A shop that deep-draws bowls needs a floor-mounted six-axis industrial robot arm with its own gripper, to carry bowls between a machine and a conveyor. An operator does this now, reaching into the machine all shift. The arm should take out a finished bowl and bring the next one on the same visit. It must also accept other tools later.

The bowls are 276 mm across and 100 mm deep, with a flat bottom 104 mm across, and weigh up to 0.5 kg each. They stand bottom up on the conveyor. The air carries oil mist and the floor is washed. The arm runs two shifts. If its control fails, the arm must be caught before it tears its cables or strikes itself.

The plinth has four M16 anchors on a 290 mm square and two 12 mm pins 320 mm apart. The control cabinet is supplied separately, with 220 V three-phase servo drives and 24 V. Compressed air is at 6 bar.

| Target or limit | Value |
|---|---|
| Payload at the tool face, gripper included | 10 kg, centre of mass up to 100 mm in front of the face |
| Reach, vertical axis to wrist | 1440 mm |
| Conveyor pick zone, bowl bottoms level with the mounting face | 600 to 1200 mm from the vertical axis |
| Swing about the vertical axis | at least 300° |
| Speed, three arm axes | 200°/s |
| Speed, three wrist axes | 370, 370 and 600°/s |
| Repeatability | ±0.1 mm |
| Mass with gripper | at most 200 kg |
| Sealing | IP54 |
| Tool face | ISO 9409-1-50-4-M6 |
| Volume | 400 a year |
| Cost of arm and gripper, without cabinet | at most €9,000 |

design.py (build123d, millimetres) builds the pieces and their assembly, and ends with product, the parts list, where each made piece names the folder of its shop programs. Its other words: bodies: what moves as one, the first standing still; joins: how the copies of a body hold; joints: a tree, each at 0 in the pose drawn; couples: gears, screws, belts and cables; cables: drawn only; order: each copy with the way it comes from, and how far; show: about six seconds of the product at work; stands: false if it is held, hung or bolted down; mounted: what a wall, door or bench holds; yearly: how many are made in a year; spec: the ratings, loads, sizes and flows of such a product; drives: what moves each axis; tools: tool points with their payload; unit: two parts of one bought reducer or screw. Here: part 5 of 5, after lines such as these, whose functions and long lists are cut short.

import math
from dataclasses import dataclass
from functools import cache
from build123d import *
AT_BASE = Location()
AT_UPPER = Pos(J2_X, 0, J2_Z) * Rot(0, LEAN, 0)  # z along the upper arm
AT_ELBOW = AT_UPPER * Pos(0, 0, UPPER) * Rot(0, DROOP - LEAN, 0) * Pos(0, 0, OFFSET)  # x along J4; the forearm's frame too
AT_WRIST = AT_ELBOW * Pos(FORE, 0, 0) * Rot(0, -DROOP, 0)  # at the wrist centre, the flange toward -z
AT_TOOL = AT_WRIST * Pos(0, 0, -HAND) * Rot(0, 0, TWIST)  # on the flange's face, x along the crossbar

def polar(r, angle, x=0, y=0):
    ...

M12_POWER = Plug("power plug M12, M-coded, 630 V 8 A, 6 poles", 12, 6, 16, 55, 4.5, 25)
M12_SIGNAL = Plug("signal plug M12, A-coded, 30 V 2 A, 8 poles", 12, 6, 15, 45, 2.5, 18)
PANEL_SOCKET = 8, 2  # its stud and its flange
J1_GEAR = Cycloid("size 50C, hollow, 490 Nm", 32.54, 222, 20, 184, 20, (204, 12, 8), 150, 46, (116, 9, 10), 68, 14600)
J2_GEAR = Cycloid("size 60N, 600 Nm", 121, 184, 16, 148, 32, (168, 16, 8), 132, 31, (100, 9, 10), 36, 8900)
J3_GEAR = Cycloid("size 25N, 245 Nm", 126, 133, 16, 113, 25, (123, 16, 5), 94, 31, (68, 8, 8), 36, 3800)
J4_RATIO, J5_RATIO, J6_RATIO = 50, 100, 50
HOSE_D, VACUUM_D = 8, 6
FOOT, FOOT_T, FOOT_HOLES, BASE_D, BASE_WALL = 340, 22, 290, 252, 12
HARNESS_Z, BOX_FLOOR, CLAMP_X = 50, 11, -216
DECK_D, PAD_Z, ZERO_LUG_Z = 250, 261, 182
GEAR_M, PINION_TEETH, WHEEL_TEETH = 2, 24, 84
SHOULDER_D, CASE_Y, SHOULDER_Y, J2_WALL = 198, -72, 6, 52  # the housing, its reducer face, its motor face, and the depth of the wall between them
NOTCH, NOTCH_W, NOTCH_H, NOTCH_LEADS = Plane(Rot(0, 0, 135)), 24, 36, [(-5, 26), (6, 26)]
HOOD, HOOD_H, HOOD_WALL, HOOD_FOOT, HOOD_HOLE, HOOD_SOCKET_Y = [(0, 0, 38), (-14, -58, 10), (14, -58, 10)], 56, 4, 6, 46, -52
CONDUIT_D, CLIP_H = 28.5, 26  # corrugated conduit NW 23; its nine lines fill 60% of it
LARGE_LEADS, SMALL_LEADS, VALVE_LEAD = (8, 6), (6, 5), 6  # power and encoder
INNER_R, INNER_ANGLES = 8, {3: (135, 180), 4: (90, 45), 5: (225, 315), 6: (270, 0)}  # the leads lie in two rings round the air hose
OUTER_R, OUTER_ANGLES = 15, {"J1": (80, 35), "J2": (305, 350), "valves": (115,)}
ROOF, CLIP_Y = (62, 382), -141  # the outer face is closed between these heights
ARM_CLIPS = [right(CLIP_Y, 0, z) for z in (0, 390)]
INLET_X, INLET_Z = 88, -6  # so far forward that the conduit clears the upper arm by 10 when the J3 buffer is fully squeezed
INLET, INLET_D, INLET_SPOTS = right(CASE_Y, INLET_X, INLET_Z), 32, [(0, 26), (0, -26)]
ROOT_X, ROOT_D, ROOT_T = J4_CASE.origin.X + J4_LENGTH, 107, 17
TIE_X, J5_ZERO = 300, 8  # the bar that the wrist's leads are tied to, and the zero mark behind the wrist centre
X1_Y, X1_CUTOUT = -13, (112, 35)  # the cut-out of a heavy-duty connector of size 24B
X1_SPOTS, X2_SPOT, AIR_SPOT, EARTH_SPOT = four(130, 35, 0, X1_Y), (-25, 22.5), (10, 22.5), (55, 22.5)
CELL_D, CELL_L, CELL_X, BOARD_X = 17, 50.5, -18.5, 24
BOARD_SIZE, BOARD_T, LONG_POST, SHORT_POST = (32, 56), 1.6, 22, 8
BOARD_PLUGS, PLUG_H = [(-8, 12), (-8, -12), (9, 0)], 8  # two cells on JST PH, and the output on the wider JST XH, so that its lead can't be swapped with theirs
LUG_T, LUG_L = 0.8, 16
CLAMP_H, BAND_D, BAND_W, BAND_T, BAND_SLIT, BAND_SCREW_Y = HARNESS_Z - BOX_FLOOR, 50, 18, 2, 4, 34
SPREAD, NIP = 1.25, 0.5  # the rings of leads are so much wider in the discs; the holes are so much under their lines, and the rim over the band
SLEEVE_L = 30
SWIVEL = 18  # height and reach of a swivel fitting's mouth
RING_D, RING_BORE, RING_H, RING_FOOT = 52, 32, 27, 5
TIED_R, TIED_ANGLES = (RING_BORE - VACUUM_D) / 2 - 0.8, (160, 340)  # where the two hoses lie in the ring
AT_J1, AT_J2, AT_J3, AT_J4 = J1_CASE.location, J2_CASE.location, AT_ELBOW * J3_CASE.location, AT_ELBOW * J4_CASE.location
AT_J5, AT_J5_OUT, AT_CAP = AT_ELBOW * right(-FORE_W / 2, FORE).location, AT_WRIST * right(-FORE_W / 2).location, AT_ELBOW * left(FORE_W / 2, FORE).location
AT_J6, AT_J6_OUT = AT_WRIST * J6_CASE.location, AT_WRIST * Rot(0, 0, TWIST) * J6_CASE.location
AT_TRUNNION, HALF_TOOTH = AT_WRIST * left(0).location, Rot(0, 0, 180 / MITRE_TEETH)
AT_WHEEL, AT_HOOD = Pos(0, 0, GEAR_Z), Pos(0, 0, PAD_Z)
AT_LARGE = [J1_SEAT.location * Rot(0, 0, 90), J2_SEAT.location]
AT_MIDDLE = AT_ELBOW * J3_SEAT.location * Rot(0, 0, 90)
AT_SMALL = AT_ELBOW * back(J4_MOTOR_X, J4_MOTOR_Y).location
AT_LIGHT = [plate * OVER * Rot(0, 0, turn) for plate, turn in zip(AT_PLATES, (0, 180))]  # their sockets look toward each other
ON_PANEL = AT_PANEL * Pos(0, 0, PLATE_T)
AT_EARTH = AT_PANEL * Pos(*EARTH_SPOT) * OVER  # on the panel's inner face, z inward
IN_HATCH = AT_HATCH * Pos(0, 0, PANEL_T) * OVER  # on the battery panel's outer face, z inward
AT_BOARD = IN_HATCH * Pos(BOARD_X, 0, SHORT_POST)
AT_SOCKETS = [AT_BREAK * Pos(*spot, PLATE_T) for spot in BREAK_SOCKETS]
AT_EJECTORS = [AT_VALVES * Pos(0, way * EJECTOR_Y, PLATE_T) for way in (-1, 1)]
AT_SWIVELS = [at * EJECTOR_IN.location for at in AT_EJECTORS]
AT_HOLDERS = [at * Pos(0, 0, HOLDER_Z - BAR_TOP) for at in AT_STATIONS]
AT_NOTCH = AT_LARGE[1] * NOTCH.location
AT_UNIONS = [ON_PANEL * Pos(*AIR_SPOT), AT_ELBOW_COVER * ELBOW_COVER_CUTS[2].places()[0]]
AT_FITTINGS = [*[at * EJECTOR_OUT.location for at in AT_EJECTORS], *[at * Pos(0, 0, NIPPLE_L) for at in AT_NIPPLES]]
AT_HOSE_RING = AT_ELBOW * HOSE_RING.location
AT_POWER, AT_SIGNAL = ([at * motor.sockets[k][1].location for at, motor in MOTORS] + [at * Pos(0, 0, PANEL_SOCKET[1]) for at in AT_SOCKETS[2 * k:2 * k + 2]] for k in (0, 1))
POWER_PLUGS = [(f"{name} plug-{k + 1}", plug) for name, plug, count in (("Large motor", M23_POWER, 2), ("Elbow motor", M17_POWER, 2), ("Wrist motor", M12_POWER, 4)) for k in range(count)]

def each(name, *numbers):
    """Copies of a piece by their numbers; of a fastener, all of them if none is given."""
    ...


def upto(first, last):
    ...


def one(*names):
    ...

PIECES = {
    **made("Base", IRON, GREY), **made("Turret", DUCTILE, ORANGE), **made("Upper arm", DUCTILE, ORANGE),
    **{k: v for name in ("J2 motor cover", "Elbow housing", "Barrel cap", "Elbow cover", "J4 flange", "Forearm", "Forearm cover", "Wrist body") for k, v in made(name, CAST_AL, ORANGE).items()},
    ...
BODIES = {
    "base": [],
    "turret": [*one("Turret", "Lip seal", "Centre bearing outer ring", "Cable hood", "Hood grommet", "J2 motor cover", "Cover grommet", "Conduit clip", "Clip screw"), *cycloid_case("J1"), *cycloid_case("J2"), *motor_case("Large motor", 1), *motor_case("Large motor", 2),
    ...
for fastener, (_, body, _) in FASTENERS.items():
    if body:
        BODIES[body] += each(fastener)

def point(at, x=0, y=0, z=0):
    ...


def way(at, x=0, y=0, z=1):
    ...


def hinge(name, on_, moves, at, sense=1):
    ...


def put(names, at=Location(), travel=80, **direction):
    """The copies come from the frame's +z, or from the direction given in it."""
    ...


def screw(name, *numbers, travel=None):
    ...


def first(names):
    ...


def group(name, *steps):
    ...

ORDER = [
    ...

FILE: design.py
    group("crossbar", first("Crossbar"), put("Lower hub"), screw("Crossbar screw"), put(each("Station plate", 1, 2)), screw("Station screw"), put(each("Post", *upto(1, 4)), z=-1),
          put(each("Cup holder", 1, 2), z=-1), screw("Post screw"), put(each("Air nipple", 1, 2), travel=120),
          *[put(f"Rotary fitting body-{k}, Rotary fitting socket-{k}") for k in (1, 2)], put(each("Suction cup", 1, 2), z=-1)),
    put("@crossbar", z=-1), screw("Lower stem screw"), screw("Hub set screw", 2), {"put": each("Hose tie", 1, 2), "in_place": "tied"}, put("Bowl", z=-1),
]


def run(body, at, *rows):
    """Points of a way: x, y, z and the direction there, in the frame at."""
    return [(body, Vector(point(at, *row[:3])), Vector(way(at, *row[3:]))) for row in rows]


def into(body, at, *heights):
    return run(body, at, *[(0, 0, z, 0, 0, -1) for z in heights])


def out_of(body, at, *heights):
    return run(body, at, *[(0, 0, z, 0, 0, 1) for z in heights])


def beside(route, r, angle):
    """The way of a cable that lies r from the middle of a route which starts along x."""
    aside, last, strand = Vector(0, *polar(r, angle)), route[0][2], []
    for body, place, direction in route:
        aside -= (last + direction) * (aside.dot(direction) / (1 + last.dot(direction)))
        strand.append((body, place + aside, direction))
        last = direction
    return strand


def cable(d, finish, *parts):
    return {"d": d, "finish": finish, "through": [[body, [round(v, 2) for v in place], [round(v, 4) for v in direction]] for part in parts for body, place, direction in part]}


POWER_LEAD, SIGNAL_LEAD, HOSE = "#e8791c rubber", "#2f7d3b rubber", "#d8353f plastic"
IN_CLAMP = run("base", AT_BASE, *[(CLAMP_X + end * BAND_W / 2, 0, HARNESS_Z, 1, 0, 0) for end in (-1, 1)])
RISER = run("base", AT_BASE, (-124, 38, HARNESS_Z, 1, 0, 0), (-48, 0, HARNESS_Z, 1, 0, 0), (0, 0, 98, 0, 0, 1)) + run("turret", AT_BASE, (0, 0, 258, 0, 0, 1))
# The free bow to the elbow is 500 long, so that it bends no tighter than three diameters at either end of J3
BOW = run("upper arm", AT_UPPER, (18, -241, 510, 0.6, -1, 0.5)) + run("elbow", AT_ELBOW, (93, -250, -41, 0.35, 1, 0.7))
CONDUIT = [
    *run("turret", AT_BASE, (0, HOOD_SOCKET_Y - 4, PAD_Z + CLIP_H, 0, -1, 0), (0, -94, PAD_Z + CLIP_H, 0, -1, 0)),
    *run("turret", AT_BASE, (0, -172, 256, 0, -1, -0.94), (129, -280, 215, 1, -0.04, 0.44), (182, -206, 362, -0.86, 0.88, 1)),  # a loop of 610: J2 takes up to 570 at its ends
    *run("upper arm", AT_UPPER, (0, CLIP_Y - CLIP_H, -9, 0, 0, 1), (0, CLIP_Y - CLIP_H, ARM_CLIPS[1].origin.Z + 9, 0, 0, 1)),
    *BOW,
    *into("elbow", AT_ELBOW * INLET.location, SLEEVE_L - 2, 10),
]
TRUNK = [*RISER, *run("turret", AT_BASE, (0, -32, 290, 0, -1, 0)), *CONDUIT, *run("elbow", AT_ELBOW, (INLET_X, CASE_Y, INLET_Z, 0, 1, 0), (INLET_X - 28, CASE_Y + 28, INLET_Z, -1, 0, 0))]


def from_clamp(route, r, angle):
    return beside(IN_CLAMP, SPREAD * r, angle) + beside(route, r, angle)


def from_x1(k):
    return run("base", ON_PANEL, ((-1) ** k * (12 * ((k + 1) // 2) - 6), X1_Y, -14, 0, 0, -1))

def from_x2(angle):
    return run("base", ON_PANEL, (*polar(6.5, angle, *X2_SPOT), -14, 0, 0, -1))


def to_plug(body, at, plug):
    return into(body, at * plug.tail, 0)


def motor_cables(joint, body, ways, sizes, end=None):
    """Power with brake from X1, and encoder with battery from X2; each way ends before its plug, or before its socket on the socket plate."""
    starts = from_x1(joint), from_x2(60 * joint)
    ends = end or (to_plug(body, AT_POWER[joint - 1], POWER_PLUGS[joint - 1][1]), to_plug(body, AT_SIGNAL[joint - 1], M12_SIGNAL))
    return [cable(d, finish, *parts) for d, finish, *parts in zip(sizes, (POWER_LEAD, SIGNAL_LEAD), starts, ways, ends)]


def through_hood(angle):
    return from_clamp(RISER + run("turret", AT_HOOD, (0, 0, HOOD_H + 3, 0, 0, 1)), OUTER_R, angle)


def through_notch(k):
    y, z = NOTCH_LEADS[k]
    return run("turret", AT_NOTCH, (99, y, z, -1, 0, 0), (87, y, z, -1, 0, 0), (62, y, z + 25, 0, 0, 1))


IN_COVER = [[(-57, 36, 94, -0.55, -0.65, 1)], [(-62, 20, 82, -0.3, -1, 0.55)]]  # along the J2 motor
# The ways of power and encoder lead through the elbow: to the motors of J3 and J4, and to the socket plate
IN_ELBOW = {
    3: [[(6, -8, -29, -0.75, 1, -0.5)], [(20, -13, -33, -0.2, 1, -0.35)]],
    4: [[(38, -10, -10, 0.15, 1, -0.1), (39, -1, -11, 0.05, 1, -0.1)], [(33, -10, 9, -0.2, 1, 0.25), (31, 0, 11, -0.2, 1, 0.15)]],
    5: [[(14, -39, -11, -1, 0.2, 0)], []],
    6: [[], []],
}


def to_sockets(joint):
    return [out_of("elbow", AT_SOCKETS[joint - 5 + k], -PANEL_SOCKET[0]) for k in (0, 2)]


def elbow_cables(joint):
    ways = [from_clamp(TRUNK, INNER_R, angle) + run("elbow", AT_ELBOW, *rows) for angle, rows in zip(INNER_ANGLES[joint], IN_ELBOW[joint])]
    return motor_cables(joint, "elbow", ways, SMALL_LEADS, to_sockets(joint) if joint > 4 else None)


# Through the J4 tube, and once round in the forearm's neck
NECK_LOOP = run("elbow", AT_ELBOW, (58, 0, 0, 1, 0, 0)) + run("forearm", AT_ELBOW, (ROOT_X + 14, 0, 0, 1, 0, 0), (246, -9, -22, 1, 0, 0), (269, -6, 1, 0, 0.2, 1), (246, 0, 24, -1, 0.2, 0), (223, 6, 1, 0, 0.2, -1), (246, 9, -22, 1, 0, 0))


# From the plugs on the socket plate round to the J4 tube, and from the forearm's tie bar to the motors of J5 and J6
TURNS = {
    5: [[(-77, 12, -22, 1, 0, 0), (-22, 9, -17, 1, -0.05, 0.1)], [(-69, 14, -44, 1, 0, 0), (0, 3, -9, 1, 0.2, 0.4)]],
    6: [[(-89, 11, 7, 1, 0.45, 0), (-17, 6, 4, 1, -0.25, -0.1)], [(-61, 33, 25, 1, -0.05, -0.05), (-13, 19, 17, 1, -0.4, -0.3)]],
}
IN_FOREARM = {
    5: [[(TIE_X, 9, -26, 1, 0.1, -0.15), (345, 18, -35, 1, 0, 0), (392, 24, -35, 1, 0, 0)], [(TIE_X, 9, 10, 1, 0.1, 1), (345, 18, 35, 1, 0, 0), (392, 24, 35, 1, 0, 0)]],
    6: [[(TIE_X, -10, -20, 1, 0, -0.4), (345, -6, -35, 1, 0, 0), (431, 17, -40, 1, 0, 0)], [(TIE_X, -12, 8, 1, 0, 1), (345, -6, 35, 1, 0, 0), (421, 10, 41, 1, 0, 0)]],
}


def wrist_leads(joint, angles):
    """The forearm's own leads, from the socket plate to a wrist motor."""
    ends = ((AT_POWER, M12_POWER, POWER_LEAD), (AT_SIGNAL, M12_SIGNAL, SIGNAL_LEAD))
    return [cable(d, finish, out_of("elbow", at[joint + 1] * plug.tail, 0), run("elbow", AT_ELBOW, *turn), beside(NECK_LOOP, 4.5, angle), run("forearm", AT_ELBOW, *way_), to_plug("forearm", at[joint - 1], plug))
            for (at, plug, finish), d, angle, turn, way_ in zip(ends, SMALL_LEADS, angles, TURNS[joint], IN_FOREARM[joint])]


# The service loops: each hose's direction in its tie, and the shape in which it hangs. Nothing holds a hose between its tie and its rotary fitting.
TIED_WAYS = (0.35, -1, 0.7), (0.2, -1, 0.25)
HANGING = [
    run("forearm", AT_WRIST, (-125, -18, 113, 0.15, -1, 0.55)) + run("hand", AT_WRIST, (-18, -452, -62, -0.1, 1, -0.65), (-69, -235, -140, 0.4, 1, -0.8)),
    run("forearm", AT_WRIST, (-47, -152, 1, -0.45, -0.45, -1)) + run("hand", AT_WRIST, (55, 12, -226, 0.9, 1, 0.5), (87, 197, -113, -1, 0.65, -0.45)),
]


def service_loop(k):
    """About 900 of free hose from the tie to the cup."""
    x, z = polar(TIED_R, TIED_ANGLES[k - 1], 0, RING_H)
    return run("forearm", AT_HOSE_RING, (x, 0, z, *TIED_WAYS[k - 1])) + HANGING[k - 1] + into(f"hose swivel {k}", AT_FITTINGS[k + 1], 30, 11)


COIL_R, COIL_PITCH, COIL_TURNS = 19, 17, 9
COIL = [(134 + COIL_PITCH * k / 4, *polar(COIL_R, 90 + 90 * k, -47, 61), COIL_PITCH / math.tau, *polar(COIL_R, 180 + 90 * k)) for k in range(4 * COIL_TURNS - 1)]

# Supply, all from the cabinet through the base's connectors X1 (power) and X2 (signals):
#   220 V AC, three phases, from six servo drives: J1, J2 7 A, 21 A peak; J3 4.5 A, 13.5 A; J4 2.8 A, 8.4 A; J5, J6 1.6 A, 4.8 A
#   24 V 4 A from the cabinet's supply: the six brakes (0.8, 0.8, 0.5, 0.3, 0.3, 0.3 A) by the drives' brake relays, two supply and two blow-off valves of 0.07 A by outputs 1 to 4
#   5 V 0.2 A from each drive for its encoder; 3.6 V from two cells, joined by the battery board's diodes, keeps the encoders' turn counts
#   air, 6 bar, by the union in the base to both ejectors
# Each motor has an orange cable (J1, J2: 4 x 1.5 + 2 x 0.5; J3: 4 x 0.75 + 2 x 0.25; others: 4 x 0.5 + 2 x 0.25) from X1, and a green one (three pairs) from X2 to its drive's encoder input.
# The power plugs bear 30 A on J1 and J2, 20 A on J3 and J4, and 8 A on J5 and J6; none fits an encoder. X1 has 42 contacts for its 37 cores.
# The black cable from X2 takes the valves, and their vacuum switches to inputs 1 and 2. The stop buttons are on cabinet and pendant: they cut the drives and drop the brakes.
# The cabinet fuses each rail, and each drive guards its motor against overload. Turret, elbow and forearm are earthed by the fourth core of their motors,
# the base by its own wire; upper arm and wrist carry no live part. The batteries' lead is spliced to each encoder's third pair behind X2.
# The harness is threaded from above with its plugs on; its contacts are then pushed into X1 and X2. The leads of J5 and J6 part at the socket plate,
# so the forearm comes off as a wired unit, and the J4 belt is changed on the bench.
# All leads are greased torsion cable for 360 degrees a metre. They lie loose from the base's clamp to the hood (0.47 m for 170 degrees),
# and from the socket plate to the forearm's tie bar (0.6 m for 195 degrees). The ties on that bar and on the elbow's, and the foam packing in the conduit's ends, are not drawn
CABLES = [
    *motor_cables(1, "turret", [through_hood(a) for a in OUTER_ANGLES["J1"]], LARGE_LEADS),
    *motor_cables(2, "turret", [through_hood(a) + through_notch(k) + run("turret", AT_LARGE[1], *rows) for k, (a, rows) in enumerate(zip(OUTER_ANGLES["J2"], IN_COVER))], LARGE_LEADS),
    *[lead for joint in IN_ELBOW for lead in elbow_cables(joint)],
    *wrist_leads(5, (315, 45)),
    *wrist_leads(6, (225, 135)),
    cable(CONDUIT_D, "black plastic", CONDUIT),
    # valves
    cable(VALVE_LEAD, "black rubber", from_x2(30), through_hood(*OUTER_ANGLES["valves"]), run("turret", AT_BASE, (-10, -36, 346, 0, -1, 0)), beside(CONDUIT[1:5], 26, 90)[1:],
          run("upper arm", AT_UPPER, (-27, -158, 0, 0, 0, 1), (-27, -150, 430, 0, 0, 1), (-5, -161, 558, 0.6, 0.3, 1)), run("elbow", AT_ELBOW, (-9, -115, -8, -1, 0.65, -0.3)),
          run("elbow", AT_EJECTORS[0], (-103, -21, 31, 0.25, 0.75, 1), (-68, 0, 54, 1, 0, 0))),
    cable(4, "black rubber", run("elbow", AT_EJECTORS[0], (-56, 11, 54, 0, 1, 0)), run("elbow", AT_EJECTORS[1], (-56, -11, 54, 0, 1, 0))),
    # air to the ejectors
    cable(HOSE_D, "blue plastic", into("base", AT_UNIONS[0], -10, -21), from_clamp(TRUNK, 0, 0), run("elbow", AT_ELBOW, (6, -11, -18, -1, 1, -0.4), (-41, 16, -29, -1, 0.15, -0.1)), out_of("elbow", AT_UNIONS[1], -26, -10)),
    cable(HOSE_D, HOSE, out_of("elbow", AT_UNIONS[1], 4, 18), run("elbow", AT_ELBOW, (-182, 42, 40, 0, 0.5, 0.85), (-125, 92, 110, 1, 0, 0.1)), run("elbow", AT_SWIVELS[1], (0, SWIVEL + 4, SWIVEL, 0, -1, 0), (0, 8, SWIVEL, 0, -1, 0))),
    cable(HOSE_D, HOSE, run("elbow", AT_SWIVELS[1], (0, -8, SWIVEL, 0, -1, 0)), run("elbow", AT_SWIVELS[0], (0, 8, SWIVEL, 0, -1, 0))),
    # vacuum to the cups, in polyurethane tube 6 x 4: before the ring, one hose has its slack for J4 in a loop, the other in a coil; the service loops take J5 and J6
    cable(VACUUM_D, HOSE, out_of("elbow", AT_FITTINGS[0], 10, 22),
          run("elbow", AT_ELBOW, (20, -39, 132, -0.5, -0.05, 1), (-82, -18, 170, -1, 0.4, -0.5), (-189, -31, 65, -0.55, -1, -0.15), (-119, -81, 12, 1, 0.05, -0.4), (59, -92, 28, 1, 0, 0.1)),
          run("forearm", AT_ELBOW, (345, -66, 56, 1, 0.2, 0.05), (495, 24, 56, 1, 0.25, 0.1)), service_loop(1)),
    cable(VACUUM_D, HOSE, out_of("elbow", AT_FITTINGS[1], 10, 22), run("elbow", AT_ELBOW, (95, 10, 80, 1, -0.8, 0), *COIL),
          run("forearm", AT_ELBOW, (330, -5, 64, 1, 0.4, 0), (510, 42, 60, 1, 0.1, 0.1)), service_loop(2)),
    # batteries and earth
    *[cable(2.5, "red rubber", run("base", IN_HATCH, (CELL_X + side * CELL_D / 2, side * (CELL_L / 2 + 1.3), 5, 1, 0, 0), (1, side * 29.6, 14, 0.5, 0, 1), (9, side * 21, 33, 0.5, -side, 0.1)),
            into("base", AT_BOARD * Pos(*spot), BOARD_T + PLUG_H)) for side, spot in zip((1, -1), BOARD_PLUGS)],
    cable(3, "red rubber", out_of("base", AT_BOARD * Pos(*BOARD_PLUGS[2]), BOARD_T + PLUG_H, 22), out_of("base", ON_PANEL * Pos(*X2_SPOT), -30, -14)),
    cable(4, "#9bb520 rubber", from_x1(8), run("base", ON_PANEL, (34, 5, -44, -0.4, 1, 0)), run("base", AT_EARTH, (-LUG_L - 14, 0, 17, 0, 0, -1), (-LUG_L, 0, 2.9, 1, 0, 0))),
]

product = {
    "name": "Six-axis handling robot, 10 kg, 1440 mm",
    "yearly": 400,
    "pieces": PIECES,
    "bodies": BODIES,
    "joins": [
        *[[post, "Battery panel-1", "press"] for post in each("Clamp standoff") + each("Board standoff")],  # self-clinching: the sheet flows into their groove
        ["J1 buffer-1", "J1 stop-1", "press"],
        *[[insert, "Cable clamp-1", "clamp"] for insert in each("Clamp insert", 1, 2, 3)],
        ["Hood grommet-1", "Cable hood-1", "press"],
        *[[tie, "Hose ring-1", "tie"] for tie in each("Hose tie", 1, 2)],
        ["Gripper dowel-1", "Upper hub-1", "press"],  # m6 in H7, drawn at its nominal size
        *[[dowel, "Elbow housing-1", "press"] for dowel in each("J4 flange dowel")],  # m6 in H7, drawn at their nominal size
        *[[dowel, "Tool flange-1", "press"] for dowel in each("Tool flange dowel")],  # m6 in H7, drawn at their nominal size
        *[[dowel, link, "press"] for dowel, link in zip(each("J2 stop dowel"), one("Turret", "Turret", "Upper arm"))],  # m6 in H7, drawn at their nominal size
        ["Lip seal-1", "Turret-1", "press"],
        ["Shaft seal-1", "Trunnion-1", "press"],
        ["Cheek seal-1", "Bearing cap-1", "press"],
        ["Centre bearing inner ring-1", "J1 centre gear-1", "press"],
        ["Battery pad-1", "Battery clamp-1", "glue"],
        ["Support bearing inner ring-1", "Trunnion-1", "press"],
        *[[f"Shaft bearing inner ring-{k}", "J6 shaft-1", "press"] for k in (1, 2)],
    ],
    "joints": [
        hinge("J1", "base", "turret", AT_J1, -1),
        hinge("J1 input", "turret", "J1 input", AT_J1, -1),
        hinge("J1 rotor", "turret", "J1 rotor", AT_LARGE[0]),
        hinge("J2", "turret", "upper arm", AT_J2, -1),
        hinge("J2 rotor", "turret", "J2 rotor", AT_LARGE[1]),
        hinge("J3", "upper arm", "elbow", AT_J3),
        hinge("J3 rotor", "elbow", "J3 rotor", AT_MIDDLE),
        hinge("J4", "elbow", "forearm", AT_J4),
        hinge("J4 input", "elbow", "J4 input", AT_J4),
        hinge("J4 rotor", "elbow", "J4 rotor", AT_SMALL, -1),
        hinge("J5", "forearm", "wrist", AT_TRUNNION),
        hinge("J5 input", "forearm", "J5 input", AT_J5, -1),
        hinge("J5 rotor", "forearm", "J5 rotor", AT_LIGHT[0]),
        hinge("J6", "wrist", "hand", AT_J6, -1),
        hinge("J6 input", "wrist", "J6 input", AT_J6, -1),
        hinge("J6 shaft", "wrist", "J6 shaft", AT_TRUNNION),
        hinge("J6 rotor", "forearm", "J6 rotor", AT_LIGHT[1], -1),
        *[hinge(f"hose swivel {k}", "hand", f"hose swivel {k}", AT_FITTINGS[k + 1]) for k in (1, 2)],
    ],
    "couples": [
        {"follows": "J1 input", "drive": "J1", "ratio": -J1_GEAR.ratio, "between": one("J1 reducer input", "J1 reducer carrier"), "unit": True},
        {"follows": "J1 rotor", "drive": "J1 input", "ratio": -WHEEL_TEETH / PINION_TEETH, "between": one("J1 pinion", "J1 centre gear")},
        {"follows": "J2 rotor", "drive": "J2", "ratio": J2_GEAR.ratio, "between": one("J2 reducer input", "J2 reducer carrier"), "unit": True},
        {"follows": "J3 rotor", "drive": "J3", "ratio": J3_GEAR.ratio, "between": one("J3 reducer input", "J3 reducer carrier"), "unit": True},
        {"follows": "J4 input", "drive": "J4", "ratio": -J4_RATIO, "between": one("J4 wave generator", "J4 flexspline"), "unit": True},
        {"follows": "J4 rotor", "drive": "J4 input", "between": one("Pulley-1", "J4 pulley"), "belt": "J4 belt-1"},
        {"follows": "J5 input", "drive": "J5", "ratio": -J5_RATIO, "between": one("J5 wave generator", "J5 flexspline"), "unit": True},
        {"follows": "J5 rotor", "drive": "J5 input", "between": one("Pulley-2", "Wrist pulley-1"), "belt": "J5 belt-1"},
        {"follows": "J6 input", "drive": "J6", "ratio": -J6_RATIO, "between": one("J6 wave generator", "J6 flexspline"), "unit": True},
        {"follows": "J6 shaft", "drive": "J6 input", "ratio": 1, "between": one("Mitre gear-1", "Mitre gear-2")},
        {"follows": "J6 rotor", "drive": "J6 shaft", "between": one("Pulley-3", "Wrist pulley-2"), "belt": "J6 belt-1"},
    ],
    # Rated and peak torque: the lower of the reducer's rating and the motor's torque (three times that at peak) through the gearing at 80%.
    # The controller fits the speeds and ramps of J1 to J3 to pose and load, so that weight and acceleration together stay under 2 g across forearm, hand and load.
    # Stretched out with 10 kg at 224 from J5, full speed thus takes 0.35 s on J1 alone, 0.55 s on J2 alone, and 1 s on all three together.
    # The J4 bearing then has a tilting moment of 236 Nm at most, of 258 allowed (118 at rest); J5 has 46 Nm of its 70 (23 at rest).
    "drives": [
        {"joint": "J1", "by": one("Large motor stator-1", "Large motor rotor-1"), "rated": 490, "peak": 1225, "speed": 200, "brake": True},
        {"joint": "J2", "by": one("Large motor stator-2", "Large motor rotor-2"), "rated": 580, "peak": 1500, "speed": 200, "brake": True},
        {"joint": "J3", "by": one("J3 motor stator", "J3 motor rotor"), "rated": 240, "peak": 612, "speed": 200, "brake": True},
        {"joint": "J4", "by": one("J4 motor stator", "J4 motor rotor"), "rated": 51, "peak": 127, "speed": 370, "brake": True},
        {"joint": "J5", "by": one("Wrist motor stator-1", "Wrist motor rotor-1"), "rated": 31, "peak": 70, "speed": 370, "brake": True},
        {"joint": "J6", "by": one("Wrist motor stator-2", "Wrist motor rotor-2"), "rated": 21, "peak": 44, "speed": 600, "brake": True, "with": "J5"},
    ],
    # A load may ask 22 Nm and 0.63 kg m2 of J4 and J5, and 9.8 Nm and 0.15 kg m2 of J6; so this gripper's cups, 340 from J5 and 226 from J6, may hold 1.6 kg of work in all.
    "tools": [{"on": "Tool flange-1", "at": point(AT_TOOL), "payload_kg": 10}],
    "cables": CABLES,
    "order": ORDER,
    "show": [
        {"move": {"J2": -20, "J3": -5, "J5": 15}, "seconds": 1},
        {"move": {"J1": 80, "J6": -74}, "seconds": 1.2},
        {"move": {"J2": 20, "J3": 20, "J4": 45, "J5": -60}, "seconds": 1.2},
        {"move": {"J2": -20, "J3": -5, "J4": 0, "J5": 15}, "seconds": 1},
        {"move": {"J1": 0, "J6": 0}, "seconds": 1.2},
        {"move": {"J2": 0, "J3": 0, "J5": 0}, "seconds": 0.8},
    ],
    "stands": False,
    "mounted": ["Base-1"],
    "spec": {
        "grams": 181000, "volts": 220, "watts": 5150, "ip": 54,
        "mates": [["Tool flange-1", "PCD 50"], ["Base-1", f"holes {FOOT_HOLES}"]],
        "flows": [
            {"of": "air", "bar": 6, "in": point(AT_SWIVELS[1], 0, 5, SWIVEL), "out": point(AT_FITTINGS[1], z=3), "bore": 2.5},  # blow-off; the ejector's valves are not drawn
            {"of": "air", "bar": 0.6, "in": point(AT_HOLDERS[1], z=-3), "out": point(AT_FITTINGS[3], z=3), "bore": 4},  # suction: 0.6 bar under the air outside, 250 N on a cup
        ],
    },
}
